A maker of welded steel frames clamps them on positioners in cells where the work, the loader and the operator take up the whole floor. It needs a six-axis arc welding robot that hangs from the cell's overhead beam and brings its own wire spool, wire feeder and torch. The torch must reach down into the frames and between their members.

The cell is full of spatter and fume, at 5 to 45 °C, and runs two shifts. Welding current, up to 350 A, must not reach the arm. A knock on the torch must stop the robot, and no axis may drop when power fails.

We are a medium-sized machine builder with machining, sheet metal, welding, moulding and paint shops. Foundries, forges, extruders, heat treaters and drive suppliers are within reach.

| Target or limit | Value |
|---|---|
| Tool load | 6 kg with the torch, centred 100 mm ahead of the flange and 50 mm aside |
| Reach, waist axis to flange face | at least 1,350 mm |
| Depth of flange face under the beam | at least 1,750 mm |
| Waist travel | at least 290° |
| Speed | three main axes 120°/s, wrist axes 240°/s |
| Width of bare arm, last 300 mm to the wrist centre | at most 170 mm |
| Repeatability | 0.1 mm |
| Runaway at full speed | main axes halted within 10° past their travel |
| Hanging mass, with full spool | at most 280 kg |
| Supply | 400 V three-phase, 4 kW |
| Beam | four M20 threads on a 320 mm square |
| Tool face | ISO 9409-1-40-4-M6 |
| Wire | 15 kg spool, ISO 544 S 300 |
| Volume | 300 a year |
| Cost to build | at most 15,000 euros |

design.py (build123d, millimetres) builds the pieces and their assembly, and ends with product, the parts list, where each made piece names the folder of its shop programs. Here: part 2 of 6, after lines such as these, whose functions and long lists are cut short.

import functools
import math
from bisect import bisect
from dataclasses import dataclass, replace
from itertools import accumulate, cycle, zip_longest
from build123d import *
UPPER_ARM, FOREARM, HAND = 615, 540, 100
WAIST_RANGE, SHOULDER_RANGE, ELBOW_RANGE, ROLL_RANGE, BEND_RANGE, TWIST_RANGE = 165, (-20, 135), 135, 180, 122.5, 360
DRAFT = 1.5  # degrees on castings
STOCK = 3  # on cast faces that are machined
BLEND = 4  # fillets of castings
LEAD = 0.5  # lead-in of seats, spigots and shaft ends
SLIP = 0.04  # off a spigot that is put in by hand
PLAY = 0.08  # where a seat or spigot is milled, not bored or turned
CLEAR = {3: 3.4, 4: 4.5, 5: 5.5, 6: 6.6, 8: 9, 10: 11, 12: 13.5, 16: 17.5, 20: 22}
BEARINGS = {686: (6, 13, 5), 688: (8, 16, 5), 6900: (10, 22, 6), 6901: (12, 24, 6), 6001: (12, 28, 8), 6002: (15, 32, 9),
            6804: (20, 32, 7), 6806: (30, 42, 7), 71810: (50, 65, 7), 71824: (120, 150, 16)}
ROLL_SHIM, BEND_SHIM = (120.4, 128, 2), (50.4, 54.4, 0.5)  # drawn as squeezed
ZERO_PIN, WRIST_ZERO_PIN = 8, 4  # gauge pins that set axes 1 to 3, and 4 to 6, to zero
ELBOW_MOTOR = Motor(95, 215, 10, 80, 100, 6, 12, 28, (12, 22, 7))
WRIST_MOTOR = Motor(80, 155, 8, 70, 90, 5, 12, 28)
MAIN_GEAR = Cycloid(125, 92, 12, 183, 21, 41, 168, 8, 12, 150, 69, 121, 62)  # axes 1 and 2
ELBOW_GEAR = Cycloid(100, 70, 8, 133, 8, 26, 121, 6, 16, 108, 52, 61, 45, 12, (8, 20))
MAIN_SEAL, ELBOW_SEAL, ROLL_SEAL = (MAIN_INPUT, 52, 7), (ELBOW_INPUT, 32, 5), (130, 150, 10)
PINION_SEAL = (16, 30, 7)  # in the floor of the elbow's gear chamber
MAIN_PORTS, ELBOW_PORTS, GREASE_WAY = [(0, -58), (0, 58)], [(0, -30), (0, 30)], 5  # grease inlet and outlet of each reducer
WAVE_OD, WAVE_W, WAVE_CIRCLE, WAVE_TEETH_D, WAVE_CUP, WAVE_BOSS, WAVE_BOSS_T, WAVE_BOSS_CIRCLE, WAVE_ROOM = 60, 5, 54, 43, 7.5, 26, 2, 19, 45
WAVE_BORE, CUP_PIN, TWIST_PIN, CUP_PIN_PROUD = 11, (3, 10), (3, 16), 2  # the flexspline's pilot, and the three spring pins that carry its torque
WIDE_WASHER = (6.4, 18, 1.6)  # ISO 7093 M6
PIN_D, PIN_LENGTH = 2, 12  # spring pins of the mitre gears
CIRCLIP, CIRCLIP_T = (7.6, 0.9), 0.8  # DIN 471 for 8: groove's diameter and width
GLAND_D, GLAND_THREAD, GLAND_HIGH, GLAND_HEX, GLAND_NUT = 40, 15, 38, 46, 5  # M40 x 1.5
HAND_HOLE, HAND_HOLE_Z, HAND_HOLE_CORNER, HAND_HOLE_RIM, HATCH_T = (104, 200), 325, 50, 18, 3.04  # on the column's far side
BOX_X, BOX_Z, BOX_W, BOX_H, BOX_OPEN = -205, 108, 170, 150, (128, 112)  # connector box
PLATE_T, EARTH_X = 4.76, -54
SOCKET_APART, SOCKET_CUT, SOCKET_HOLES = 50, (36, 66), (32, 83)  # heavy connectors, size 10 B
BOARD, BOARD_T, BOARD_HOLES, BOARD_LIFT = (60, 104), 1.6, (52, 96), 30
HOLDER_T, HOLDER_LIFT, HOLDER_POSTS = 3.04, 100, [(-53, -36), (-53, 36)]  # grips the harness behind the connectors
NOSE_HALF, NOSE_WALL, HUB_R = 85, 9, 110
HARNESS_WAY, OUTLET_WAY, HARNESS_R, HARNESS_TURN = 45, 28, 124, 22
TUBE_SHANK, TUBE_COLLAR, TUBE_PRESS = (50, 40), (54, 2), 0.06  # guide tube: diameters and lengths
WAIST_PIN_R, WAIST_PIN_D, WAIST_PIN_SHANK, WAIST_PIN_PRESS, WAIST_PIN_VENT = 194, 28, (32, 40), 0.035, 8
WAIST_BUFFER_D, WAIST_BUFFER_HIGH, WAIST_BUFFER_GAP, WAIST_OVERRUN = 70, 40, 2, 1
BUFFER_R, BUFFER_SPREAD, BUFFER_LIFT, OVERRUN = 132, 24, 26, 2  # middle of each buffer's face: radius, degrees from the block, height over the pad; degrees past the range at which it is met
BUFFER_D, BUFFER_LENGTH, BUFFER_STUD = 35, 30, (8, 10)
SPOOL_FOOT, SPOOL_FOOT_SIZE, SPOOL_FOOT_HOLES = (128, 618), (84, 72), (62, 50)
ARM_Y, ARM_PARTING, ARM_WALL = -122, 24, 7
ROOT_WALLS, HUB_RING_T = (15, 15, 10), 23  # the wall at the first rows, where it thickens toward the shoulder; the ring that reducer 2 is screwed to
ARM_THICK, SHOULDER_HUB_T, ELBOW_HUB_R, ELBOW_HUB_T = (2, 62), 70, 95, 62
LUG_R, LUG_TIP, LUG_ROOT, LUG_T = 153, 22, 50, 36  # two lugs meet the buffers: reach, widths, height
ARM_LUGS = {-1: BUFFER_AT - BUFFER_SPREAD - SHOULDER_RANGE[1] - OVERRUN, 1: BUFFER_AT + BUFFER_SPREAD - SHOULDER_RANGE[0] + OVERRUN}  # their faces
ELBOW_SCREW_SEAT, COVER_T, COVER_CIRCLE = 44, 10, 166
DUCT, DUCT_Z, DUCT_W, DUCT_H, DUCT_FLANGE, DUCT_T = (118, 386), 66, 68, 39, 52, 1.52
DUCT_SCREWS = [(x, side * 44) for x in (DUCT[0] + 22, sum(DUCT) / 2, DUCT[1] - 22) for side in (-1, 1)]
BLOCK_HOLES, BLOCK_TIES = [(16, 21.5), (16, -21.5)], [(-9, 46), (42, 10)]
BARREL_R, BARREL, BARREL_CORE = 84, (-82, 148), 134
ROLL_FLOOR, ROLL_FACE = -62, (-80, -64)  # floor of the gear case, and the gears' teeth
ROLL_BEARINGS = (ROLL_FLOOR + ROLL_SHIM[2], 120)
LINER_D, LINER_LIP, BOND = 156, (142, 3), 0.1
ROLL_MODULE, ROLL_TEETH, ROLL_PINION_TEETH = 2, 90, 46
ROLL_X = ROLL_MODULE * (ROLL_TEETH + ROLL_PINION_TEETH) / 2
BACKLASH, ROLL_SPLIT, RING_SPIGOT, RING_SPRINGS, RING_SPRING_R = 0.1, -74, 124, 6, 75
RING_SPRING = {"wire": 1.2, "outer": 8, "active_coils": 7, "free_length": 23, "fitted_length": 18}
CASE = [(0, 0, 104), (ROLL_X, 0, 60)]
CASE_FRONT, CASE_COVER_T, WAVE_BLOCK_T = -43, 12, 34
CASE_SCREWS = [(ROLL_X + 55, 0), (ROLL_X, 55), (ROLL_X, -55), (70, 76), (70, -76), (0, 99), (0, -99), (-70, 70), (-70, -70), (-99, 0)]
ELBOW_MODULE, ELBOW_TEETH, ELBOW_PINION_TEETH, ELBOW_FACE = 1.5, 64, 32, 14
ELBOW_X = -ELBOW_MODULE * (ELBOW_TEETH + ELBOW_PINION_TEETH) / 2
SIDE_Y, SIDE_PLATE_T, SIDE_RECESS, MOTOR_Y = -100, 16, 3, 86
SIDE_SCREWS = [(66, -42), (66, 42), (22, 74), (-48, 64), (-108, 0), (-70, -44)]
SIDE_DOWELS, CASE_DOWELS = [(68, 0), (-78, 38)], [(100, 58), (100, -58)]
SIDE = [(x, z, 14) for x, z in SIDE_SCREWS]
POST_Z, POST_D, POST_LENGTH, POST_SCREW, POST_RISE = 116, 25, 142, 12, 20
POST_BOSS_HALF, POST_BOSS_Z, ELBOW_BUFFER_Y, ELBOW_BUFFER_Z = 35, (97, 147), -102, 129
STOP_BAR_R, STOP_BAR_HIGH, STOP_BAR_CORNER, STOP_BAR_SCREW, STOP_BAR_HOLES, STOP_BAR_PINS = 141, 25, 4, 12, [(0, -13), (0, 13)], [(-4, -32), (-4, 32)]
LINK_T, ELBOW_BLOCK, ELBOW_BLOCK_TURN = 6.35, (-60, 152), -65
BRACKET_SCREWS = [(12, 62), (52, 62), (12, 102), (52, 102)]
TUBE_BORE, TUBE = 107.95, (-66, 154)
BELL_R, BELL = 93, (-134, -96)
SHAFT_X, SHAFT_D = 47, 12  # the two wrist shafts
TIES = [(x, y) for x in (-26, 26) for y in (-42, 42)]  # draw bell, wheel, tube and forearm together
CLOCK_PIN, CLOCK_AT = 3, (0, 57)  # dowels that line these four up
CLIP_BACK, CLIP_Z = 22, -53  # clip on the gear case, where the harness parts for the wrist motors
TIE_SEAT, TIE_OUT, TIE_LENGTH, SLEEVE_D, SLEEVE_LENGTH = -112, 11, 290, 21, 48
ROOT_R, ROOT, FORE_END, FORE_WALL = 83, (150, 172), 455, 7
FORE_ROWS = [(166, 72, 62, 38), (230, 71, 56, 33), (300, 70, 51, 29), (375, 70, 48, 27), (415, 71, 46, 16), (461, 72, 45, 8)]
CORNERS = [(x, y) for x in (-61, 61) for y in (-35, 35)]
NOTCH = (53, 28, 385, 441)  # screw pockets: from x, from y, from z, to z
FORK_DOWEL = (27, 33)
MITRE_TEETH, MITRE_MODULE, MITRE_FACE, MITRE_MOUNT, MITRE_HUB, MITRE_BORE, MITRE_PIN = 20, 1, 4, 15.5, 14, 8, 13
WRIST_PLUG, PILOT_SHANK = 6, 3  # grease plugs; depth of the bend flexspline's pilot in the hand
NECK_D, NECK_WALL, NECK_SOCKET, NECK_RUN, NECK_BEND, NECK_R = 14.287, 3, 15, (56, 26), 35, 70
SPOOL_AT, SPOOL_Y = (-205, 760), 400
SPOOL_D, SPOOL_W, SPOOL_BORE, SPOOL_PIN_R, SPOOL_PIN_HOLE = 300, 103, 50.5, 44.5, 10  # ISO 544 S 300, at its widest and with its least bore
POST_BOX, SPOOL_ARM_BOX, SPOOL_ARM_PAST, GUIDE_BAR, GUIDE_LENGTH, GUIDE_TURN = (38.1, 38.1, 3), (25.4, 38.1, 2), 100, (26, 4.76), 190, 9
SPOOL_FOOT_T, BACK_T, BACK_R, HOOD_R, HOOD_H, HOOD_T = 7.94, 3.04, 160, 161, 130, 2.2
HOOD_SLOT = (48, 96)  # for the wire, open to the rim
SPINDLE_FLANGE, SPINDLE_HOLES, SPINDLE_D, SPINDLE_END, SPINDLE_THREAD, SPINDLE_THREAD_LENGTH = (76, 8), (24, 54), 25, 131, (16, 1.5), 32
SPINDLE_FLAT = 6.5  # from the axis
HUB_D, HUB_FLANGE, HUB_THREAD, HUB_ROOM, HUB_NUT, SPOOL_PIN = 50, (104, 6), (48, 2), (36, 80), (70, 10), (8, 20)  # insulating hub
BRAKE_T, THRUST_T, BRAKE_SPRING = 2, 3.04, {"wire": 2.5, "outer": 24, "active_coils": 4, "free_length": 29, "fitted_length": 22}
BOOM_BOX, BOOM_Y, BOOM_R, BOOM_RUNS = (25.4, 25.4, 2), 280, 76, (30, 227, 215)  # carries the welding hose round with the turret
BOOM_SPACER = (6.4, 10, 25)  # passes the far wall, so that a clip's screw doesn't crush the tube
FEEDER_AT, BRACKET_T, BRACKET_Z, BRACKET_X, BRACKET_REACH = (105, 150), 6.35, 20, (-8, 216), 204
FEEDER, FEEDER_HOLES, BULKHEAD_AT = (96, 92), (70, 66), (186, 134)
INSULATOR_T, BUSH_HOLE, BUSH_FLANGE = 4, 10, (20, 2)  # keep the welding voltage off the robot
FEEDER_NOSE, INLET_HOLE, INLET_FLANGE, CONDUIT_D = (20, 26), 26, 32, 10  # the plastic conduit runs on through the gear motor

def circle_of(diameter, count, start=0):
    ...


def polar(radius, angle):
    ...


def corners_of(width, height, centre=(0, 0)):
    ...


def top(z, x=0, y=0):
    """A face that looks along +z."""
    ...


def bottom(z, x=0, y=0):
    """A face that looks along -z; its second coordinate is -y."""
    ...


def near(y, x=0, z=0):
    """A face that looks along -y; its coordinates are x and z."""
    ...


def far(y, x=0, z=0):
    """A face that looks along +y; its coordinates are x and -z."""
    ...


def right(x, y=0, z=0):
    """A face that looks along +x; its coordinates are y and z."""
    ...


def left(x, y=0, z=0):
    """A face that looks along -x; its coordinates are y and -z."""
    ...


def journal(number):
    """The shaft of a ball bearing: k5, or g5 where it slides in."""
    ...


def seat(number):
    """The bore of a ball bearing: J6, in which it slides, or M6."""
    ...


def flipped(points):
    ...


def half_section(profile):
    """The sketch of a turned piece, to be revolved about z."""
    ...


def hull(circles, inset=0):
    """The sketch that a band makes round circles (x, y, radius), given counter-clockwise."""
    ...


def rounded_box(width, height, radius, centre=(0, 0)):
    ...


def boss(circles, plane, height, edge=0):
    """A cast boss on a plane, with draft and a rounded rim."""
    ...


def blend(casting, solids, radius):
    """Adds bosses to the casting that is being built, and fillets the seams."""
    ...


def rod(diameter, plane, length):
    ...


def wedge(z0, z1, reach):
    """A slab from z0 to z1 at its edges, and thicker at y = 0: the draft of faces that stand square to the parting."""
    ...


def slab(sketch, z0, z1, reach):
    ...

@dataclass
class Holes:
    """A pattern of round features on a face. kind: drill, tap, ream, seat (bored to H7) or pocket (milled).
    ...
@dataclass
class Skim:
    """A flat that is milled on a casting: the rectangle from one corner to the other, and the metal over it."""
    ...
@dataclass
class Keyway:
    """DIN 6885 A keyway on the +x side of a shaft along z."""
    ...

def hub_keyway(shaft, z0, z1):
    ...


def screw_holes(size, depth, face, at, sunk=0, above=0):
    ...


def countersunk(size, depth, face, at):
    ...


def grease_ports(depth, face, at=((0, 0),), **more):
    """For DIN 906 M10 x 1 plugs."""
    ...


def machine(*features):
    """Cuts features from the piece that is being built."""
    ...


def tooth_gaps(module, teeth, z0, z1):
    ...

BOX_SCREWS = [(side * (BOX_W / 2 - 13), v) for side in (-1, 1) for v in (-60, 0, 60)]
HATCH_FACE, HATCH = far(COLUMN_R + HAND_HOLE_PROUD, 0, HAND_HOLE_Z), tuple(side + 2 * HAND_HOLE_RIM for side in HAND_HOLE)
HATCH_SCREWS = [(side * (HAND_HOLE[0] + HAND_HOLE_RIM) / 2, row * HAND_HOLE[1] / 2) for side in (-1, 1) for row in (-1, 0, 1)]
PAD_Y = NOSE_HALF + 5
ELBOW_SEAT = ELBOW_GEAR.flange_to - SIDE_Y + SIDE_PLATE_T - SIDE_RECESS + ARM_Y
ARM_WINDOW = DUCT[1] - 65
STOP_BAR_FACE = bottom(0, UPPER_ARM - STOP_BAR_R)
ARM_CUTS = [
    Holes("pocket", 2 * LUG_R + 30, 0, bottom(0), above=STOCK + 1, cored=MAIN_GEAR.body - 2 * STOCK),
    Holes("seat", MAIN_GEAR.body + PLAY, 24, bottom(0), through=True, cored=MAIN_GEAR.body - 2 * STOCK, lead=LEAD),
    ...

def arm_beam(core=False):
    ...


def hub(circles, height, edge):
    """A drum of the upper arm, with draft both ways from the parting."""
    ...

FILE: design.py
def lug_outline(side, corner=5):
    """Its face is radial, and its back slopes into the hub."""
    root, tip = HUB_R - 22, LUG_R - corner
    corners = [Vector(x, side * y).rotate(Axis.Z, ARM_LUGS[side]) for x, y in ((root, corner), (tip, corner), (tip, LUG_TIP - corner), (root, LUG_ROOT - corner))]
    return [(p.X, p.Y, corner) for p in corners[::side]]


def stop_bar_outline(grown=0):
    """Each end stands square to the elbow's buffer that meets it."""
    end = [Vector(ELBOW_BUFFER_Z + side * (BUFFER_D / 2 - STOP_BAR_CORNER), POST_BOSS_HALF + BUFFER_LENGTH + STOP_BAR_CORNER).rotate(Axis.Z, ELBOW_RANGE + OVERRUN) for side in (-1, 1)]
    corners = [(STOP_BAR_R + p.X, p.Y, STOP_BAR_CORNER + grown) for p in end]
    return corners + flipped(corners)


@functools.cache
def arm_outside():
    with BuildPart() as casting:
        add([hub([(0, 0, HUB_R + 1)], SHOULDER_HUB_T, 12), hub([(UPPER_ARM, 0, ELBOW_HUB_R + 1)], ELBOW_HUB_T + STOCK, 0)])
        blend(casting, [arm_beam()], 2 * BLEND)
        for side in ARM_LUGS:
            blend(casting, [hub(lug_outline(side), LUG_T, 3)], BLEND)
        blend(casting, [boss(rounded_box(DUCT[1] - DUCT[0] + 4, 2 * DUCT_FLANGE + 3, 8, (sum(DUCT) / 2, 0)), top(40), SHOULDER_HUB_T - 40)], BLEND)
        add(boss(stop_bar_outline(1), STOP_BAR_FACE.offset(-12), 12 + STOCK))
    return casting.part


@functools.cache
def arm_rooms():
    """Two cores: the beam with the shoulder hub, whose second print is a window under the duct; and the elbow's bore."""
    bore, back = MAIN_GEAR.body / 2 - STOCK, Rot(0, 0, 180)
    with BuildPart() as beam:
        add(arm_beam(core=True))
        add(back * rod(2 * HUB_R - 20, top(-5), HUB_RING_T + 5), mode=Mode.SUBTRACT)
        add([rod(LUG_ROOT, top(-5, *polar(HUB_R, side * 56)), LUG_T + 5) for side in ARM_LUGS], mode=Mode.SUBTRACT)  # solid behind the lugs
        extrude(STOP_BAR_FACE * hull(rounded_box(30, 130, BLEND)), 30, dir=(0, 0, 1), mode=Mode.SUBTRACT)  # and under the stop bar
        revolve(back * half_section([(0, -35), (bore, -35), (bore, HUB_RING_T), (HUB_R - 9, HUB_RING_T, 4), (HUB_R - 9, SHOULDER_HUB_T - ARM_WALL, 8), (0, SHOULDER_HUB_T - ARM_WALL)]), Axis.Z)
        with BuildSketch(top(40, ARM_WINDOW)):
            SlotOverall(90, 48)
        extrude(amount=60)
    with BuildPart() as elbow:
        bore = ELBOW_GEAR.body / 2 - STOCK
        revolve(half_section([(0, -30), (65, -30), (65, ELBOW_SEAT - STOCK), (bore, ELBOW_SEAT - STOCK), (bore, ELBOW_SCREW_SEAT + STOCK), (70, ELBOW_SCREW_SEAT + STOCK), (70, 90), (0, 90)]), Axis.Z)
    return beam.part, Pos(UPPER_ARM, 0) * elbow.part


def make_upper_arm():
    with BuildPart() as arm:
        add(arm_outside())
        add(list(arm_rooms()), mode=Mode.SUBTRACT)
        machine(*ARM_CUTS)
    return arm.part


# ---------------------------------------------------------------- Elbow housing, sand-cast in A356; parting y = 0

LINER_DEPTHS = (ROLL_SHIM[2] + BEARINGS[71824][2], BARREL[1] - ROLL_BEARINGS[1])  # the front liner takes the seal too
ROLL_POCKETS = [ROLL_MODULE * (teeth + 2) + 3 for teeth in (ROLL_TEETH, ROLL_PINION_TEETH)]
ELBOW_POCKETS = [ELBOW_MODULE * (teeth + 2) + 3 for teeth in (ELBOW_TEETH, ELBOW_PINION_TEETH)]
# The elbow's spur pair runs in a closed grease chamber: its depth, the depth of the recesses for the pinion's hub and the wheel's screw, and the back of its floor
CHAMBER_DEEP, CHAMBER_RECESS, CHAMBER_BACK = 18, 26, -62
POST_FACE = near(SIDE_Y - POST_RISE, 0, POST_Z)
BOSS_FLANKS = [face(side * POST_BOSS_HALF, ELBOW_BUFFER_Y, ELBOW_BUFFER_Z) for side, face in ((-1, left), (1, right))]
BOSS_FLATS = [Skim(flank, (-BUFFER_D / 2 - STOCK, -BUFFER_D), (BUFFER_D / 2 + 1, BUFFER_D)) for flank in BOSS_FLANKS]
BOSS_THREADS = [Holes("tap", BUFFER_STUD[0], BUFFER_STUD[1] + 2, flank) for flank in BOSS_FLANKS]
CHAMBER_FLOOR = SIDE_Y + CHAMBER_DEEP
HOUSING_CUTS = [
    Skim(top(BARREL[1]), (-BARREL_R, -BARREL_R), (BARREL_R, BARREL_R)),
    Holes("pocket", LINER_D + 2 * BOND, LINER_DEPTHS[1] + LINER_LIP[1], top(BARREL[1]), cored=BARREL_CORE, lead=LEAD),
    Skim(bottom(BARREL[0]), (-CASE[0][2], -CASE[0][2]), (ROLL_X + CASE[1][2], CASE[0][2])),
    Holes("pocket", ROLL_POCKETS[0], ROLL_FLOOR - BARREL[0], bottom(BARREL[0]), cored=BARREL_CORE),
    Holes("pocket", ROLL_POCKETS[1], ROLL_FLOOR - BARREL[0], bottom(BARREL[0], ROLL_X)),
    Holes("pocket", LINER_D + 2 * BOND, LINER_DEPTHS[0] + LINER_LIP[1], bottom(ROLL_FLOOR), cored=BARREL_CORE, lead=LEAD),
    Holes("seat", seat(6002), BEARINGS[6002][2], bottom(ROLL_FLOOR, ROLL_X), lead=LEAD),
    Holes("pocket", 24, 1, bottom(ROLL_FLOOR + BEARINGS[6002][2], ROLL_X)),
    Holes("tap", 4, 11, bottom(BARREL[0]), CASE_SCREWS),
    Holes("ream", 6, 9, bottom(BARREL[0]), CASE_DOWELS),
    Skim(near(SIDE_Y), (-125, -62), (84, 94), STOCK + 1),
    Holes("pocket", ELBOW_POCKETS[0], CHAMBER_DEEP, near(SIDE_Y)),
    Holes("pocket", ELBOW_POCKETS[1], CHAMBER_DEEP, near(SIDE_Y, ELBOW_X)),
    Holes("pocket", WIDE_WASHER[1] + 6, CHAMBER_RECESS - CHAMBER_DEEP, near(CHAMBER_FLOOR)),
    Holes("seat", PINION_SEAL[1], CHAMBER_RECESS - CHAMBER_DEEP + PINION_SEAL[2], near(CHAMBER_FLOOR, ELBOW_X), lead=LEAD),
    Holes("drill", PINION_SEAL[0] + 4, CHAMBER_BACK - CHAMBER_FLOOR + 1, near(CHAMBER_FLOOR, ELBOW_X), through=True),
    Holes("tap", 8, 16, near(SIDE_Y), SIDE_SCREWS),
    Holes("ream", 6, 9, near(SIDE_Y), SIDE_DOWELS),
    Holes("pocket", 100, 0, POST_FACE, above=STOCK + 1),
    Holes("tap", POST_SCREW, 34, POST_FACE),
    Skim(far(MOTOR_Y), (ELBOW_X - 52, -118), (80, 51), 20),
    Holes("seat", ELBOW_MOTOR.pilot, 4, far(MOTOR_Y, ELBOW_X), lead=LEAD),
    Holes("drill", 25, 40, far(MOTOR_Y - 4, ELBOW_X), through=True),
    Holes("tap", ELBOW_MOTOR.screw, 12, far(MOTOR_Y, ELBOW_X), circle_of(ELBOW_MOTOR.circle, 4, 45)),
    Holes("tap", 6, 12, far(MOTOR_Y), flipped(BRACKET_SCREWS)),
]
# A grease port over the roll's gears; inlet and outlet of the elbow's chamber
PORT_FACES = [top(CASE_FRONT - 0.5, ROLL_X - 32, -28), Plane((Pos(ELBOW_X, SIDE_Y + 10) * Rot(0, -47, 0) * Pos(0, 0, 40.5))), right(80, SIDE_Y + 10, 21)]
GREASE_PORTS = [*(grease_ports(depth, face, through=True, above=1) for face, depth in zip(PORT_FACES, (19, 15))),
                grease_ports(10, PORT_FACES[2], above=1), Holes("drill", GREASE_WAY, 37, PORT_FACES[2], through=True, above=1)]
CASE_SIDE = math.degrees(math.acos((CASE[0][2] - CASE[1][2]) / ROLL_X))
CLIP_THREAD = Holes("tap", 5, 10, Plane(Pos(ROLL_X, 0, CLIP_Z) * Rot(0, 0, CASE_SIDE) * right(CASE[1][2], CLIP_BACK).location))


@functools.cache
def housing_outside():
    grown = lambda circles, by: [(x, y, r + by) for x, y, r in circles]
    with BuildPart() as casting:
        add(slab(hull(CASE), BARREL[0] - 2, CASE_FRONT - 2, CASE[0][2] + 1))
        blend(casting, [slab(Face(Wire.make_circle(BARREL_R)), CASE_FRONT - 10, BARREL[1] + 2, BARREL_R + 1)], 2 * BLEND)
        add(boss(grown(SIDE, 2.7), near(0), STOCK - SIDE_Y))
        add(boss(rounded_box(2 * (POST_BOSS_HALF + STOCK), POST_BOSS_Z[1] - POST_BOSS_Z[0], 6, (0, sum(POST_BOSS_Z) / 2)), near(-60), STOCK + POST_RISE - SIDE_Y - 60))
        add(boss(rounded_box(ELBOW_MOTOR.side + 5, ELBOW_MOTOR.side + 5, 12, (ELBOW_X, 0)), far(0), MOTOR_Y + STOCK))
        blend(casting, [boss(flipped(rounded_box(64, 64, 12, (32, 82))), far(30), MOTOR_Y + STOCK - 30)], BLEND)
    return casting.part


@functools.cache
def housing_rooms():
    """Two cores: the roll tube's bore with its gear case and the way of motor 3's shaft; and the chamber of the elbow's spur pair."""
    bore, seat, wheel = BARREL_CORE / 2, LINER_D / 2 - STOCK, ROLL_POCKETS[0] / 2 - STOCK
    floor, shoulder = ROLL_FLOOR - STOCK, ROLL_BEARINGS[1] - LINER_LIP[1] + STOCK
    hollow = [(50, -20, 12), (50, 36, 12), (15, 60, 12), (-45, 52, 12), (-92, 0, 16), (-66, -20, 12)]
    with BuildPart() as core:
        revolve(half_section([(0, -115), (wheel, -115), (wheel, floor), (bore, floor), (bore, -35), (74, -28), (74, 103), (bore, 110), (bore, shoulder), (seat, shoulder), (seat, 180), (0, 180)]), Axis.Z)
        add(rod(ELBOW_POCKETS[0] / 2, near(-bore - 1), 20), mode=Mode.SUBTRACT)
        add(rod(ROLL_POCKETS[1] - 2 * STOCK, bottom(floor, ROLL_X), 45))
        add(Solid.make_box(30, 30, 45, top(floor - 45, 78, -15)))
        extrude(near(12) * hull(hollow), 12 - CHAMBER_BACK, dir=(0, -1, 0))
        extrude(near(MOTOR_Y - 20, ELBOW_X) * hull(rounded_box(74, 68, 20)), MOTOR_Y - 20 - 8, dir=(0, -1, 0))
    with BuildPart() as chamber:
        add([rod(d - 2 * STOCK, near(CHAMBER_FLOOR - STOCK, x), 45) for d, x in zip(ELBOW_POCKETS, (0, ELBOW_X))])
        add(Solid.make_box(20, 22, 45, near(CHAMBER_FLOOR - STOCK, -58, -11)))
    return core.part, chamber.part


def make_elbow_housing():
    with BuildPart() as housing:
        add(housing_outside())
        add(list(housing_rooms()), mode=Mode.SUBTRACT)
        machine(*HOUSING_CUTS, *BOSS_FLATS, *BOSS_THREADS, *GREASE_PORTS, CLIP_THREAD)
    return housing.part


# ---------------------------------------------------------------- Forearm, sand-cast in A356; parting y = 0

SHAFTS = [(SHAFT_X, 0), (-SHAFT_X, 0)]
ROOT_WALL, END_WALL, KEY_HOLE_Z = 180, 439, 437
KEY_FACES = [near(-45, SHAFT_X, KEY_HOLE_Z), far(45, -SHAFT_X, KEY_HOLE_Z)]  # plugged holes for the key of the sleeves' set screws
FORE_CUTS = [
    Skim(bottom(ROOT[0]), (-ROOT_R, -ROOT_R), (ROOT_R, ROOT_R)),
    Holes("seat", ROLL_SEAL[0] + PLAY, TUBE[1] - ROOT[0], bottom(ROOT[0]), cored=48, lead=LEAD),
    Holes("seat", seat(6901), BEARINGS[6901][2] + 0.5, bottom(TUBE[1]), SHAFTS, lead=0.3),
    Holes("drill", 22, ROOT_WALL - TUBE[1] + 2, bottom(TUBE[1]), SHAFTS, through=True),
    Holes("tap", 8, 19, bottom(TUBE[1]), TIES),
    Skim(top(FORE_END), (-74, -48), (74, 48)),
    Holes("drill", 22, FORE_END - END_WALL + 2, top(FORE_END), SHAFTS, through=True),
    screw_holes(6, FORE_END - NOTCH[3], top(FORE_END), CORNERS),
    Holes("ream", 5, 8, top(FORE_END), [FORK_DOWEL, (-FORK_DOWEL[0], -FORK_DOWEL[1])]),
    Holes("ream", CLOCK_PIN, 6, bottom(TUBE[1], *CLOCK_AT)),
    *(cut for face in KEY_FACES for cut in (Holes("tap", WRIST_PLUG, 8, face, above=4), Holes("drill", 5, 36, face, through=True, above=4))),
]
NOTCH_R = 4.8
NOTCHES = [rounded_box(40, NOTCH[3] - NOTCH[2], NOTCH_R, (side * (NOTCH[0] + 20), (NOTCH[2] + NOTCH[3]) / 2)) for side in (-1, 1)]


def fore_section(z, half, thick, bevel, inset=0, corner=12):
    """An octagon with round corners, whose narrow sides lean in from the parting."""
    a, b = half - corner, thick - corner
    lean = (b - bevel + 5) * math.tan(math.radians(DRAFT + 0.5))
    quarter = [(a - lean, b - bevel + 5), (a - bevel + 5, b)]
    upper = [(a, 0), *quarter, *[(-x, y) for x, y in quarter[::-1]]]
    return Pos(0, 0, z) * hull([(x, y, corner) for x, y in upper + [(-x, -y) for x, y in upper]], inset).outer_wire()


@functools.cache
def forearm_outside():
    with BuildPart() as casting:
        add(Solid.make_loft([fore_section(*row) for row in FORE_ROWS]) & wedge(ROOT[0], FORE_END + 2, 70))
        revolve(half_section([(0, ROOT[0] - 6), (ROOT_R, ROOT[0] - 6), (ROOT_R, ROOT[1] - 4), (ROOT_R - 4, ROOT[1]), (55, ROOT[1] + 9), (0, ROOT[1] + 9)]), Axis.Z)
        add(wedge(ROOT[0] - 2, FORE_END + 20, ROOT_R + 1), mode=Mode.INTERSECT)
    return casting.part


@functools.cache
def forearm_room():
    rows = [(ROOT_WALL, *FORE_ROWS[0][1:]), *FORE_ROWS[1:3], (370, 70, 48, 30), (END_WALL, 70, 46, 32)]
    with BuildPart() as core:
        add(Solid.make_loft([fore_section(*row, inset=FORE_WALL + (k == 0)) for k, row in enumerate(rows)]))
        add(rod(48, top(ROOT[0] - 35), FORE_END - ROOT[0] + 70))
    return core.part


def make_forearm():
    with BuildPart() as forearm:
        add(forearm_outside())
        add(forearm_room(), mode=Mode.SUBTRACT)
        machine(*FORE_CUTS)
        for notch in NOTCHES:  # pockets for the wrist's screws
            extrude(near(-NOTCH[1]) * hull(notch), 30, dir=(0, -1, 0), mode=Mode.SUBTRACT)
            extrude(near(NOTCH[1]) * hull(notch), 30, dir=(0, 1, 0), mode=Mode.SUBTRACT)
    return forearm.part


# ---------------------------------------------------------------- Sheet metal

@dataclass
class Bent:
    """A bent sheet: the corners (y, z) of its middle line, and its width along x."""
    t: float
    radius: float
    corners: list
    x: tuple

    def legs(self):
        """For each leg its first and last point, its direction, and the bend that follows it in degrees."""
        points = [Vector(p) for p in self.corners]
        ways = [(b - a).normalized() for a, b in zip(points, points[1:])]
        turns = [math.degrees(math.atan2(a.cross(b).Z, a.dot(b))) for a, b in zip(ways, ways[1:])]
        back = [0, *((self.radius + self.t / 2) * math.tan(math.radians(abs(a) / 2)) for a in turns), 0]
        return [(a + way * back[k], b - way * back[k + 1], way, [*turns, 0][k]) for k, (a, b, way) in enumerate(zip(points, points[1:], ways))]

    def sketch(self):
        sides = []
        for side in (self.t / 2, -self.t / 2):
            legs = [(a + Vector(-way.Y, way.X) * side, b + Vector(-way.Y, way.X) * side, way) for a, b, way, _ in self.legs()]
            sides.append([Edge.make_line(a, b) for a, b, _ in legs] + [Edge.make_tangent_arc(b, way, after[0]) for (_, b, way), after in zip(legs, legs[1:])])
        last = len(self.corners) - 2
        ends = [Edge.make_line(sides[0][0] @ 0, sides[1][0] @ 0), Edge.make_line(sides[0][last] @ 1, sides[1][last] @ 1)]
        return right(self.x[0]) * Face(Wire(sides[0] + sides[1] + ends))

    def solid(self):
        return Solid.extrude(self.sketch(), (self.x[1] - self.x[0], 0, 0))


def cut_holes(d, t, face, at=((0, 0),)):
    return Holes("drill", d, t, face, at, through=True)


DUCT_SHEET = Bent(DUCT_T, 2, [(side * y, z) for side in (-1, 1) for y, z in [(DUCT_FLANGE, DUCT_T / 2), ((DUCT_W - DUCT_T) / 2, DUCT_T / 2), ((DUCT_W - DUCT_T) / 2, DUCT_H - DUCT_T / 2)][::-side]], DUCT)
DUCT_HOLES = [cut_holes(CLEAR[5], DUCT_T, top(DUCT_T), DUCT_SCREWS)]


def make_cable_duct():
    with BuildPart() as duct:
        add(DUCT_SHEET.solid())
        machine(*DUCT_HOLES)
    return duct.part


BRACKET_SHEET = Bent(BRACKET_T, 9, [(MOTOR_Y + BRACKET_T / 2, 116), (MOTOR_Y + BRACKET_T / 2, BRACKET_Z + BRACKET_T / 2), (BRACKET_REACH, BRACKET_Z + BRACKET_T / 2)], BRACKET_X)
BRACKET_FOOT_X, BRACKET_STEP_Y = 70, 103  # the foot is narrower than the shelf
BRACKET_HOLES = [cut_holes(CLEAR[6], BRACKET_T, far(MOTOR_Y + BRACKET_T), flipped(BRACKET_SCREWS)),
                 cut_holes(BUSH_HOLE, BRACKET_T, bottom(BRACKET_Z, *FEEDER_AT), corners_of(*FEEDER_HOLES)),
                 cut_holes(INLET_HOLE, BRACKET_T, bottom(BRACKET_Z, *FEEDER_AT)),
                 cut_holes(GLAND_D + 0.5, BRACKET_T, bottom(BRACKET_Z, *BULKHEAD_AT))]


def make_feeder_bracket():
    with BuildPart() as bracket:
        add(BRACKET_SHEET.solid())
        with Locations((BRACKET_FOOT_X, BRACKET_STEP_Y, 0)):
            Box(200, 50, 200, align=(Align.MIN, Align.MAX, Align.MIN), mode=Mode.SUBTRACT)
        machine(*BRACKET_HOLES)
    return bracket.part


SPOOL_Z = SPINDLE_FLANGE[1] + BRAKE_T + HUB_FLANGE[1]
GUIDE_REACH = SPOOL_ARM_BOX[0] + BACK_T + SPOOL_Z + SPOOL_W / 2 + GUIDE_BAR[1]  # to the spool's middle
GUIDE_SHEET = Bent(GUIDE_BAR[1], 5, [(-SPOOL_ARM_BOX[1] / 2 + 4, GUIDE_BAR[1] / 2), (GUIDE_LENGTH, GUIDE_BAR[1] / 2), (GUIDE_LENGTH, GUIDE_REACH + 16)], (-GUIDE_BAR[0] / 2, GUIDE_BAR[0] / 2))
GUIDE_HOLES = [cut_holes(12.5, GUIDE_BAR[1], far(GUIDE_LENGTH + GUIDE_BAR[1] / 2, 0, GUIDE_REACH))]


def make_conduit_bar():
    with BuildPart() as bar:
        add(GUIDE_SHEET.solid())
        machine(*GUIDE_HOLES)
    return bar.part


def plate(sketch, thickness, cuts):
    with BuildPart() as piece:
        extrude(sketch, thickness, dir=(0, 0, 1))
        machine(*cuts)
    return piece.part


SOCKETS = [(-SOCKET_APART / 2, 0), (SOCKET_APART / 2, 0)]  # power, signals
BOARD_AT = (BOARD_HOLES[0] / 2, 0)
CONNECTOR_PLATE_CUTS = [cut_holes(CLEAR[5], PLATE_T, top(PLATE_T), BOX_SCREWS), cut_holes(CLEAR[3], PLATE_T, top(PLATE_T), corners_of(*BOARD_HOLES, BOARD_AT)),
                        Holes("tap", 4, PLATE_T, top(PLATE_T), [p for at in SOCKETS for p in corners_of(*SOCKET_HOLES, at)], through=True),
                        cut_holes(CLEAR[6], PLATE_T, top(PLATE_T, EARTH_X)), cut_holes(CLEAR[6], PLATE_T, top(PLATE_T), HOLDER_POSTS)]


def make_connector_plate():
    with BuildPart() as piece:
        with BuildSketch():
            RectangleRounded(BOX_W - 8, BOX_H - 8, 6)
            with Locations(*SOCKETS):
                RectangleRounded(*SOCKET_CUT, 3, mode=Mode.SUBTRACT)
        extrude(amount=PLATE_T)
        machine(*CONNECTOR_PLATE_CUTS)
    return piece.part


HATCH_HOLES = cut_holes(CLEAR[5], HATCH_T, top(HATCH_T), HATCH_SCREWS)


def make_column_hatch():
    """Shuts the hand hole through which the waist's hoses are laid, greased and inspected."""
    return plate(hull(rounded_box(*HATCH, 19)), HATCH_T, [HATCH_HOLES])

HOLDER_HOLES = [cut_holes(CLEAR[6], HOLDER_T, bottom(0), HOLDER_POSTS), cut_holes(GLAND_D + 0.5, HOLDER_T, bottom(0, *SOCKETS[0]))]


def make_harness_holder():
    return plate(hull([(*SOCKETS[0], GLAND_D / 2 + 8), *((*post, 7) for post in HOLDER_POSTS[::-1])]), HOLDER_T, HOLDER_HOLES)


def make_feeder_insulator():
    return plate(hull(rounded_box(FEEDER[0] + 2, FEEDER[1] + 2, 9)), INSULATOR_T, [cut_holes(CLEAR[6], INSULATOR_T, bottom(0), corners_of(*FEEDER_HOLES)), cut_holes(INLET_FLANGE + 0.5, INSULATOR_T, bottom(0))])


def make_junction_board():
    return plate(hull(rounded_box(*BOARD, 2)), BOARD_T, [cut_holes(3.2, BOARD_T, top(BOARD_T), corners_of(*BOARD_HOLES))])


ELBOW_BLOCK_FACE = Plane(top(LINK_T, *ELBOW_BLOCK).location * Rot(0, 0, ELBOW_BLOCK_TURN))  # its mouth looks back over the hub
LINK_CUTS = [cut_holes(CLEAR[POST_SCREW], LINK_T, top(LINK_T, 0, POST_Z)), cut_holes(OUTLET_WAY, LINK_T, ELBOW_BLOCK_FACE), Holes("tap", 6, LINK_T, ELBOW_BLOCK_FACE, BLOCK_HOLES, through=True)]


def make_fitting_link():
    return plate(hull([(0, POST_Z, 15), (*ELBOW_BLOCK, 35)]), LINK_T, LINK_CUTS)


SPOOL_FOOT_CUTS = [cut_holes(CLEAR[8], SPOOL_FOOT_T, top(SPOOL_FOOT_T), corners_of(*SPOOL_FOOT_HOLES)), cut_holes(12, SPOOL_FOOT_T, top(SPOOL_FOOT_T))]


def make_spool_foot():
    return plate(hull(rounded_box(*SPOOL_FOOT_SIZE, 8)), SPOOL_FOOT_T, SPOOL_FOOT_CUTS)


BACK_CUTS = [cut_holes(CLEAR[6], BACK_T, bottom(0), corners_of(*SPINDLE_HOLES))]


def make_spool_back():
    return plate(Face(Wire.make_circle(BACK_R)), BACK_T, BACK_CUTS)


def make_thrust_disc():
    """Seat of the brake spring. The spindle's flat keeps it from turning with the hub and unwinding the nut."""
    with BuildPart() as disc:
        with BuildSketch():
            Circle(HUB_ROOM[0] / 2 - 1)
            Circle(SPINDLE_THREAD[0] / 2 + 0.15, mode=Mode.SUBTRACT)
            with Locations((SPINDLE_FLAT + 0.15, 0)):
                Rectangle(3, SPINDLE_THREAD[0], align=(Align.MIN, Align.CENTER))
        extrude(amount=THRUST_T)
    return disc.part


def make_brake_washer():
    """Hard felt between the spindle's flange and the hub's."""
    return plate(Face(Wire.make_circle(SPINDLE_FLANGE[0] / 2)), BRAKE_T, [cut_holes(SPINDLE_D + 1, BRAKE_T, top(BRAKE_T))])


CUP_PINS = circle_of(WAVE_BOSS_CIRCLE, 3, 30)


def cup_holes(face, at=CUP_PINS, threads=7):
    """For the screws and dowels of a flexspline."""
    return [Holes("tap", 3, threads, face, circle_of(WAVE_BOSS_CIRCLE, 6)), Holes("ream", CUP_PIN[0], CUP_PIN[1] - CUP_PIN_PROUD - WAVE_BOSS_T, face, at)]


def shim(bore, outside, thickness):
    return plate(Face(Wire.make_circle(outside / 2)), thickness, [cut_holes(bore, thickness, top(thickness))])


def make_roll_shim():
    """The tie rods draw the wheel on to it, and so preload both roll bearings."""
    return shim(*ROLL_SHIM)


def make_bend_shim():
    """One in each cheek: their sum sets the preload, their difference centres the hand."""
    return shim(*BEND_SHIM)


# ---------------------------------------------------------------- Sawn, bent and formed pieces

SPOOL_RUN = math.dist(SPOOL_FOOT, SPOOL_AT)
SPOOL_POST_LENGTH = SPOOL_Y - SPOOL_ARM_BOX[0] - PAD_Y - SPOOL_FOOT_T
SPOOL_ARM = (-26, round(SPOOL_RUN) + SPOOL_ARM_PAST + 18)
BOX_CORNER = 4


def box_tube(size, plane, length):
    with BuildPart() as tube:
        with BuildSketch(plane):
            RectangleRounded(size[0], size[1], BOX_CORNER)
            RectangleRounded(size[0] - 2 * size[2], size[1] - 2 * size[2], BOX_CORNER - size[2], mode=Mode.SUBTRACT)
        extrude(amount=length)
    return tube.part


def make_spool_post():
    return box_tube(POST_BOX, top(0), SPOOL_POST_LENGTH)


def make_spool_arm():
    return box_tube((SPOOL_ARM_BOX[1], SPOOL_ARM_BOX[0], SPOOL_ARM_BOX[2]), right(SPOOL_ARM[0]), SPOOL_ARM[1] - SPOOL_ARM[0])


HOOD_DRAFT, HOOD_CORNER = 3, 6
HOOD_EXIT, WIRE_LEAVES = 55, 22  # degrees from the arm to the slot's middle, and to where the wire leaves a full spool
HOOD_HOLE = cut_holes(CLEAR[8], HOOD_T + 1, top(HOOD_H + 0.5))
HOOD_NOTCH = Rot(0, 0, HOOD_EXIT) * hull(rounded_box(44, HOOD_SLOT[0], 10, (HOOD_R - 4, 0)))


def hood_form(inset, skirt=0):
    """The spool cover's outer (inset 0) or inner shape, rim on z = 0."""
    lean = math.tan(math.radians(HOOD_DRAFT))
    drum = Solid.make_cone(HOOD_R - inset + skirt * lean, HOOD_R - inset - (HOOD_H - inset) * lean, HOOD_H - inset + skirt, top(-skirt))
    return drum.fillet(HOOD_CORNER - inset, drum.edges().filter_by(GeomType.CIRCLE).sort_by(Axis.Z)[-1:])


def make_spool_cover():
    with BuildPart() as cover:
        add(hood_form(0))
        add(hood_form(HOOD_T, 1), mode=Mode.SUBTRACT)
        machine(HOOD_HOLE)
        extrude(HOOD_NOTCH, HOOD_SLOT[1], dir=(0, 0, 1), mode=Mode.SUBTRACT)
    return cover.part


def bent_path(steps, radius):
    """The middle line of a bent rod from the origin along z, and its end. A step is a run, or (turn about the rod, bend toward its x)."""
    here, edges = Location(), []
    for step in steps:
        if isinstance(step, tuple):
            here *= Rot(0, 0, step[0])
            swing = lambda angle: here * Pos(radius, 0, 0) * Rot(0, angle, 0) * Pos(-radius, 0, 0)
            edges.append(Edge.make_three_point_arc(here.position, swing(step[1] / 2).position, swing(step[1]).position))
            here = swing(step[1])
        else:
            edges.append(Edge.make_line(here.position, (here * Pos(0, 0, step)).position))
            here *= Pos(0, 0, step)
    return Wire(edges), here


NECK_STEPS = [NECK_RUN[0], (0, NECK_BEND), NECK_RUN[1]]


def bent_tube(bore, outside, steps, radius):
    with BuildPart() as tube:
        with BuildSketch():
            Circle(outside / 2)
            Circle(bore / 2, mode=Mode.SUBTRACT)
        sweep(path=bent_path(steps, radius)[0])
    return tube.part


def make_torch_neck():
    return bent_tube(NECK_D - 2 * NECK_WALL, NECK_D, NECK_STEPS, NECK_R)


SPOOL_TURN = math.degrees(math.atan2(SPOOL_FOOT[1] - SPOOL_AT[1], SPOOL_AT[0] - SPOOL_FOOT[0]))
BOOM_STEPS = [BOOM_RUNS[0], (0, round(-90 - SPOOL_TURN, 1)), BOOM_RUNS[1], (0, 90), BOOM_RUNS[2]]  # off the spool's post, level, upright
BOOM_LEVEL, BOOM_END = (bent_path(BOOM_STEPS[:count], BOOM_R)[1] for count in (3, 5))
BOOM_HOLES = [cut_holes(CLEAR[6], BOOM_BOX[0], Plane(place)) for place in (BOOM_END * left(-BOOM_BOX[0] / 2, 0, -14).location, BOOM_LEVEL * far(BOOM_BOX[0] / 2, 0, -60).location)]
SPACER_HOLES = [cut_holes(BOOM_SPACER[1] + 0.5, BOOM_BOX[2] + 1, Plane(holes.face.location * bottom(-BOOM_BOX[0]).location)) for holes in BOOM_HOLES]


def make_hose_boom():
    with BuildPart() as boom:
        with BuildSketch():
            RectangleRounded(*BOOM_BOX[:2], BOX_CORNER)
            RectangleRounded(*(side - 2 * BOOM_BOX[2] for side in BOOM_BOX[:2]), BOX_CORNER - BOOM_BOX[2], mode=Mode.SUBTRACT)
        sweep(path=bent_path(BOOM_STEPS, BOOM_R)[0])
        machine(*BOOM_HOLES, *SPACER_HOLES)
    return boom.part


def coil_spring(spring):
    return ring(spring["outer"] - 2 * spring["wire"], spring["outer"], spring["fitted_length"])


def make_ring_spring():
    return coil_spring(RING_SPRING)


def make_brake_spring():
    return coil_spring(BRAKE_SPRING)


KEY_LENGTH, KEY_FROM_END = 16, 11
DRIVE_SHAFT = (BELL[0] + WRIST_MOTOR.shaft_length + 2, FOREARM - 117)
DRIVE_LENGTH = DRIVE_SHAFT[1] - DRIVE_SHAFT[0]
DRIVE_KEYWAYS = [Keyway(SHAFT_D, z, KEY_LENGTH) for z in (KEY_FROM_END, DRIVE_LENGTH - KEY_FROM_END)]
ELBOW_END_PLAY = 0.5  # the shaft stands between its bearing's shoulder and the motor's shaft, which keeps the pinion off the seal
ELBOW_SHAFT_Y = MOTOR_Y - ELBOW_MOTOR.shaft_length - ELBOW_END_PLAY
ELBOW_SHAFT_LENGTH = ELBOW_SHAFT_Y - SIDE_Y + BEARINGS[6001][2]
ELBOW_GEARS_Y = SIDE_Y + 2 + ELBOW_FACE
ELBOW_KEYWAYS = [Keyway(SHAFT_D, KEY_FROM_END, KEY_LENGTH), Keyway(SHAFT_D, ELBOW_SHAFT_Y - ELBOW_GEARS_Y + ELBOW_FACE / 2, 10)]


DRIVE_BAR, STUB_COLLAR, PINION_HUB, PLUG_IN = 12.7, 14.287, 9, 1  # collars are left as the bar is; lead-in of the ends that plug in blind
DRIVE_COLLAR = TUBE[1] + 0.5 + BEARINGS[6901][2] - DRIVE_SHAFT[0]
DRIVE_STEPS = [(SHAFT_D - SLIP / 2, DRIVE_COLLAR - 8), (journal(6901), DRIVE_COLLAR), (DRIVE_BAR, DRIVE_COLLAR + 20), (SHAFT_D - SLIP / 2, DRIVE_LENGTH)]
ELBOW_STEPS = [(SHAFT_D - SLIP / 2, 26), (PINION_SEAL[0], ELBOW_SHAFT_Y - ELBOW_GEARS_Y - PINION_HUB), (SHAFT_D, ELBOW_SHAFT_LENGTH - BEARINGS[6001][2]), (journal(6001), ELBOW_SHAFT_LENGTH)]


def make_drive_shaft():
    return turned(stepped(0, *DRIVE_STEPS, lead=PLUG_IN), *DRIVE_KEYWAYS)


def elbow_shaft_section(steps):
    """Its first shoulder is chamfered, since it passes the seal's lip."""
    section = stepped(0, *steps, lead=PLUG_IN)
    return [*section[:3], (*section[3], PLUG_IN), *section[4:]]


def make_elbow_shaft():
    return turned(elbow_shaft_section(ELBOW_STEPS), *ELBOW_KEYWAYS)


# ---------------------------------------------------------------- Turned pieces: half sections as (radius, z) or (radius, z, chamfer)

def turned(profile, *cuts):
    with BuildPart() as piece:
        revolve(half_section(profile), Axis.Z)
        machine(*cuts)
    return piece.part


def stepped(start, *steps, lead=0.3):
    """The half section of a shaft: (diameter, up to z) for each step."""
    profile, z = [(0, start)], start
    for d, end in steps:
        profile += [(d / 2, z), (d / 2, end)]
        z = end
    if lead:
        profile[1], profile[-1] = (*profile[1], lead), (*profile[-1], lead)
    return profile + [(0, z)]


def bush(bore, outside, z0, z1, lead=LEAD):
    return [(bore / 2, z0, lead), (outside / 2, z0, lead), (outside / 2, z1, lead), (bore / 2, z1, lead)]


def cross_pin(*heights):
    return [Holes("drill", PIN_D, MITRE_BORE + 2, right(MITRE_BORE / 2 + 1, 0, z), through=True) for z in heights]


def circlip_groove(face):
    """Behind the face of the hub that the circlip holds."""
    return Holes("pocket", MITRE_BORE + 1, CIRCLIP[1], face, island=CIRCLIP[0])


ROLL_BORE = journal(71824)
COLLAR_Z = ROLL_BEARINGS[1] + BEARINGS[71824][2]
TUBE_RELIEF = [(ROLL_BORE / 2 - less, z) for less, z in ((0, ROLL_BEARINGS[0] + 18), (0.5, ROLL_BEARINGS[0] + 21), (0.5, ROLL_BEARINGS[1] - 5), (0, ROLL_BEARINGS[1] - 2))]
ROLL_TUBE = [(TUBE_BORE / 2, TUBE[0]), (ROLL_BORE / 2, TUBE[0], 1), *TUBE_RELIEF, (ROLL_BORE / 2, COLLAR_Z), (ROLL_SEAL[0] / 2, COLLAR_Z), (ROLL_SEAL[0] / 2, TUBE[1], 1), (TUBE_BORE / 2, TUBE[1])]


TUBE_PINS = [Holes("ream", CLOCK_PIN, 5, face(z, *CLOCK_AT)) for face, z in zip((bottom, top), TUBE)]


def make_roll_tube():
    return turned(ROLL_TUBE, *TUBE_PINS)


def liner_section(depth):
    """z = 0 is the shoulder that the bearing's outer ring bears on."""
    bore, (lip, lip_t) = seat(71824) / 2, LINER_LIP
    return [(lip / 2, -lip_t), (LINER_D / 2, -lip_t, LEAD), (LINER_D / 2, depth), (bore, depth, LEAD), (bore, 0), (lip / 2, 0)]


def make_rear_liner():
    return turned(liner_section(LINER_DEPTHS[0]))


def make_front_liner():
    return turned(liner_section(LINER_DEPTHS[1]))


WHEEL_BORE, WHEEL_R = 60, ROLL_MODULE * (ROLL_TEETH / 2 + 1)
ROLL_WHEEL = [(WHEEL_BORE / 2, ROLL_FACE[0], LEAD), (RING_SPIGOT / 2 - SLIP / 2, ROLL_FACE[0], LEAD), (RING_SPIGOT / 2 - SLIP / 2, ROLL_SPLIT), (WHEEL_R, ROLL_SPLIT), (WHEEL_R, ROLL_FACE[1]), (64, ROLL_FACE[1]),
              (64, ROLL_FLOOR), (ROLL_BORE / 2 + SLIP, ROLL_FLOOR, LEAD), (ROLL_BORE / 2 + SLIP, TUBE[0]), (WHEEL_BORE / 2, TUBE[0])]
RING_FACE = (ROLL_FACE[0] + 0.1, ROLL_SPLIT)  # the ring is free to turn between wheel and bell
ROLL_RING = [(RING_SPIGOT / 2, RING_FACE[0]), (WHEEL_R, RING_FACE[0]), (WHEEL_R, RING_FACE[1]), (RING_SPIGOT / 2, RING_FACE[1], LEAD)]
SETTING_HOLE = polar(RING_SPRING_R, 180 / RING_SPRINGS)  # a pin holds the teeth in line until the pinion is in
ROLL_WHEEL_CUTS = [screw_holes(8, TUBE[0] - ROLL_FACE[0], bottom(ROLL_FACE[0]), TIES), cut_holes(18, TUBE[0] - ROLL_FACE[0], bottom(ROLL_FACE[0]), SHAFTS),
                   Holes("ream", CLOCK_PIN, TUBE[0] - ROLL_FACE[0], bottom(ROLL_FACE[0], *CLOCK_AT), through=True), cut_holes(5, ROLL_FACE[1] - ROLL_SPLIT, bottom(ROLL_SPLIT, *SETTING_HOLE))]
ROLL_RING_HOLE = cut_holes(5, RING_FACE[1] - RING_FACE[0], top(ROLL_SPLIT, *SETTING_HOLE))
NEST_DEEP, NEST_CORNER, NEST_FREE = RING_SPRING["outer"] / 2 + 0.2, 1.6, 2
SPRING_PLACES = [Rot(0, 0, 360 * k / RING_SPRINGS) * Pos(RING_SPRING_R, 0, ROLL_SPLIT) for k in range(RING_SPRINGS)]


def spring_nests(way):
    """Each spring lies half in the wheel and half in the ring, and bears on one end of each nest."""
    nest = hull(rounded_box(2 * (NEST_DEEP + NEST_CORNER), RING_SPRING["fitted_length"] + NEST_FREE, NEST_CORNER, (0, way * NEST_FREE / 2)))
    return [place * nest for place in SPRING_PLACES]


def make_roll_wheel():
    with BuildPart() as wheel:
        revolve(half_section(ROLL_WHEEL), Axis.Z)
        add(tooth_gaps(ROLL_MODULE, ROLL_TEETH, ROLL_SPLIT, ROLL_FACE[1]), mode=Mode.SUBTRACT)
        extrude(spring_nests(1), NEST_DEEP, dir=(0, 0, 1), mode=Mode.SUBTRACT)
        machine(*ROLL_WHEEL_CUTS)
    return wheel.part


def make_roll_ring():
    with BuildPart() as half:
        revolve(half_section(ROLL_RING), Axis.Z)
        add(tooth_gaps(ROLL_MODULE, ROLL_TEETH, *RING_FACE), mode=Mode.SUBTRACT)
        extrude(spring_nests(-1), NEST_DEEP, dir=(0, 0, -1), mode=Mode.SUBTRACT)
        machine(ROLL_RING_HOLE)
    return half.part


COVER_REAR = BARREL[0] - CASE_COVER_T
PINION_END, PINION_BEARING = COVER_REAR - 1, COVER_REAR + 4
ROLL_SEAT = PINION_END - WAVE_CUP
ROLL_PINION = stepped(PINION_END - WAVE_BOSS_T, (WAVE_BORE - SLIP / 2, PINION_END), (journal(6806), PINION_BEARING + BEARINGS[6806][2]), (33.5, ROLL_FACE[0]),
                      (ROLL_MODULE * (ROLL_PINION_TEETH + 2), ROLL_FACE[1]), (20, ROLL_FLOOR), (journal(6002), ROLL_FLOOR + BEARINGS[6002][2]))
ROLL_PINION_CUTS = cup_holes(bottom(PINION_END))


def make_roll_pinion():
    with BuildPart() as pinion:
        revolve(half_section(ROLL_PINION), Axis.Z)
        add(tooth_gaps(ROLL_MODULE, ROLL_PINION_TEETH, *ROLL_FACE), mode=Mode.SUBTRACT)
        machine(*ROLL_PINION_CUTS)
    return pinion.part


WHEEL_STUB = 14
ELBOW_WHEEL = [(WHEEL_STUB / 2, 0, 0.3), (ELBOW_MODULE * (ELBOW_TEETH / 2 + 1), 0), (ELBOW_MODULE * (ELBOW_TEETH / 2 + 1), ELBOW_FACE), (WHEEL_STUB / 2, ELBOW_FACE, 0.3)]
ELBOW_PINION = [(SHAFT_D / 2, -PINION_HUB, 0.3), (SLEEVE_D / 2, -PINION_HUB, LEAD), (SLEEVE_D / 2, 0), (ELBOW_MODULE * (ELBOW_PINION_TEETH / 2 + 1), 0), (ELBOW_MODULE * (ELBOW_PINION_TEETH / 2 + 1), ELBOW_FACE), (9, ELBOW_FACE), (9, ELBOW_FACE + 2), (SHAFT_D / 2, ELBOW_FACE + 2, 0.3)]
PINION_SCREW = Holes("tap", 4, SLEEVE_D / 2 - 4, far(SLEEVE_D / 2, 0, -PINION_HUB / 2), through=True)


def keyed_gear(profile, teeth, bore, *cuts):
    with BuildPart() as gear:
        revolve(half_section(profile), Axis.Z)
        add([tooth_gaps(ELBOW_MODULE, teeth, 0, ELBOW_FACE), hub_keyway(bore, -PINION_HUB, ELBOW_FACE + 2)], mode=Mode.SUBTRACT)
        machine(*cuts)
    return gear.part


def make_elbow_wheel():
    return keyed_gear(ELBOW_WHEEL, ELBOW_TEETH, WHEEL_STUB)


def make_elbow_pinion():
    return keyed_gear(ELBOW_PINION, ELBOW_PINION_TEETH, SHAFT_D, PINION_SCREW)


SLEEVE = bush(SHAFT_D, SLEEVE_D, 0, SLEEVE_LENGTH, 0.3)
SLEEVE_SCREWS = [Holes("tap", 4, SLEEVE_D / 2 - 4, far(SLEEVE_D / 2, 0, z), through=True) for z in (11, SLEEVE_LENGTH - 11)]


def keyed_sleeve(*screws):
    with BuildPart() as sleeve:
        revolve(half_section(SLEEVE), Axis.Z)
        add(hub_keyway(SHAFT_D, 0, SLEEVE_LENGTH), mode=Mode.SUBTRACT)
        machine(*screws)
    return sleeve.part


def make_shaft_sleeve():
    return keyed_sleeve(*SLEEVE_SCREWS)


def make_motor_sleeve():
    """Locked to the motor's shaft only: the long shaft plugs in, and is free to grow."""
    return keyed_sleeve(SLEEVE_SCREWS[0])


ROLL_ZERO = (0, BELL_R - 8)  # through the bell into the gear cover
MOTOR_BELL = [(0, BELL[0]), (BELL_R, BELL[0], 4), (BELL_R, BELL[1], 1), (ROLL_SEAL[0] / 2, BELL[1]), (ROLL_SEAL[0] / 2, ROLL_FACE[0], 1),
              (WHEEL_BORE / 2 - SLIP, ROLL_FACE[0]), (WHEEL_BORE / 2 - SLIP, ROLL_FACE[0] + 5, LEAD), (0, ROLL_FACE[0] + 5)]
BELL_TIES = Holes("drill", CLEAR[8], ROLL_FACE[0] - BELL[0], bottom(BELL[0]), TIES, through=True, sink=(20, TIE_SEAT - BELL[0]))
BELL_CUTS = [Holes("seat", WRIST_MOTOR.pilot, 4, bottom(BELL[0]), SHAFTS, lead=LEAD), cut_holes(24, ROLL_FACE[0] - BELL[0], bottom(BELL[0]), SHAFTS), BELL_TIES,
             Holes("tap", WRIST_MOTOR.screw, 14, bottom(BELL[0]), [(x + u, v) for x, _ in SHAFTS for u, v in circle_of(WRIST_MOTOR.circle, 4, 45)]),
             Holes("ream", CLOCK_PIN, 6, top(ROLL_FACE[0], *CLOCK_AT)), Holes("ream", WRIST_ZERO_PIN, BELL[1] - BELL[0], bottom(BELL[0], *ROLL_ZERO), through=True)]


def make_motor_bell():
    return turned(MOTOR_BELL, *BELL_CUTS)


ELBOW_COVER = [(0, COVER_T - 4), (69, COVER_T - 4), (69, -3), (73 - SLIP, -3, LEAD), (73 - SLIP, 0), (ELBOW_HUB_R - 2, 0), (ELBOW_HUB_R - 2, COVER_T, 4), (0, COVER_T)]
ELBOW_COVER_SCREWS = countersunk(4, COVER_T, top(COVER_T), circle_of(COVER_CIRCLE, 4, 45))


def make_elbow_cover():
    return turned(ELBOW_COVER, ELBOW_COVER_SCREWS)


GUIDE_TUBE = [(HARNESS_WAY / 2, -TUBE_COLLAR[1], 1), (TUBE_COLLAR[0] / 2, -TUBE_COLLAR[1], LEAD), (TUBE_COLLAR[0] / 2, 0), ((TUBE_SHANK[0] + TUBE_PRESS) / 2, 0),
              ((TUBE_SHANK[0] + TUBE_PRESS) / 2, TUBE_SHANK[1], 1), (HARNESS_WAY / 2, TUBE_SHANK[1], 1)]


def make_guide_tube():
    """Holds the rubber bush that leads the harness into the turret."""
    return turned(GUIDE_TUBE)


BUSH_D = BUSH_HOLE - 0.4
INSULATING_BUSH = [(CLEAR[6] / 2, -6), (BUSH_D / 2, -6, 0.3), (BUSH_D / 2, 0), (BUSH_FLANGE[0] / 2, 0), (BUSH_FLANGE[0] / 2, BUSH_FLANGE[1]), (CLEAR[6] / 2, BUSH_FLANGE[1])]


def make_insulating_bush():
    return turned(INSULATING_BUSH)


INLET_END, INLET_BORE = -FEEDER_NOSE[1] - 4, FEEDER_NOSE[0] + 0.5
INLET_BUSH = [(CONDUIT_D / 2, INLET_END), (INLET_HOLE / 2 - 0.2, INLET_END, 1), (INLET_HOLE / 2 - 0.2, -INSULATOR_T), (INLET_FLANGE / 2, -INSULATOR_T), (INLET_FLANGE / 2, 0),
              (INLET_BORE / 2, 0), (INLET_BORE / 2, -FEEDER_NOSE[1]), (CONDUIT_D / 2, -FEEDER_NOSE[1])]


def make_inlet_bush():
    """Caps the feeder's nose, and fills the bracket's hole round it."""
    return turned(INLET_BUSH)


WAIST_PIN_FIT = WAIST_PIN_SHANK[0] + WAIST_PIN_PRESS
WAIST_PIN = [(WAIST_PIN_VENT / 2, -WAIST_PIN_SHANK[1]), (WAIST_PIN_FIT / 2, -WAIST_PIN_SHANK[1], 1), (WAIST_PIN_FIT / 2, 0), (WAIST_PIN_D / 2, 0), (WAIST_PIN_D / 2, WAIST_BUFFER_HIGH, 1), (WAIST_PIN_VENT / 2, WAIST_BUFFER_HIGH)]
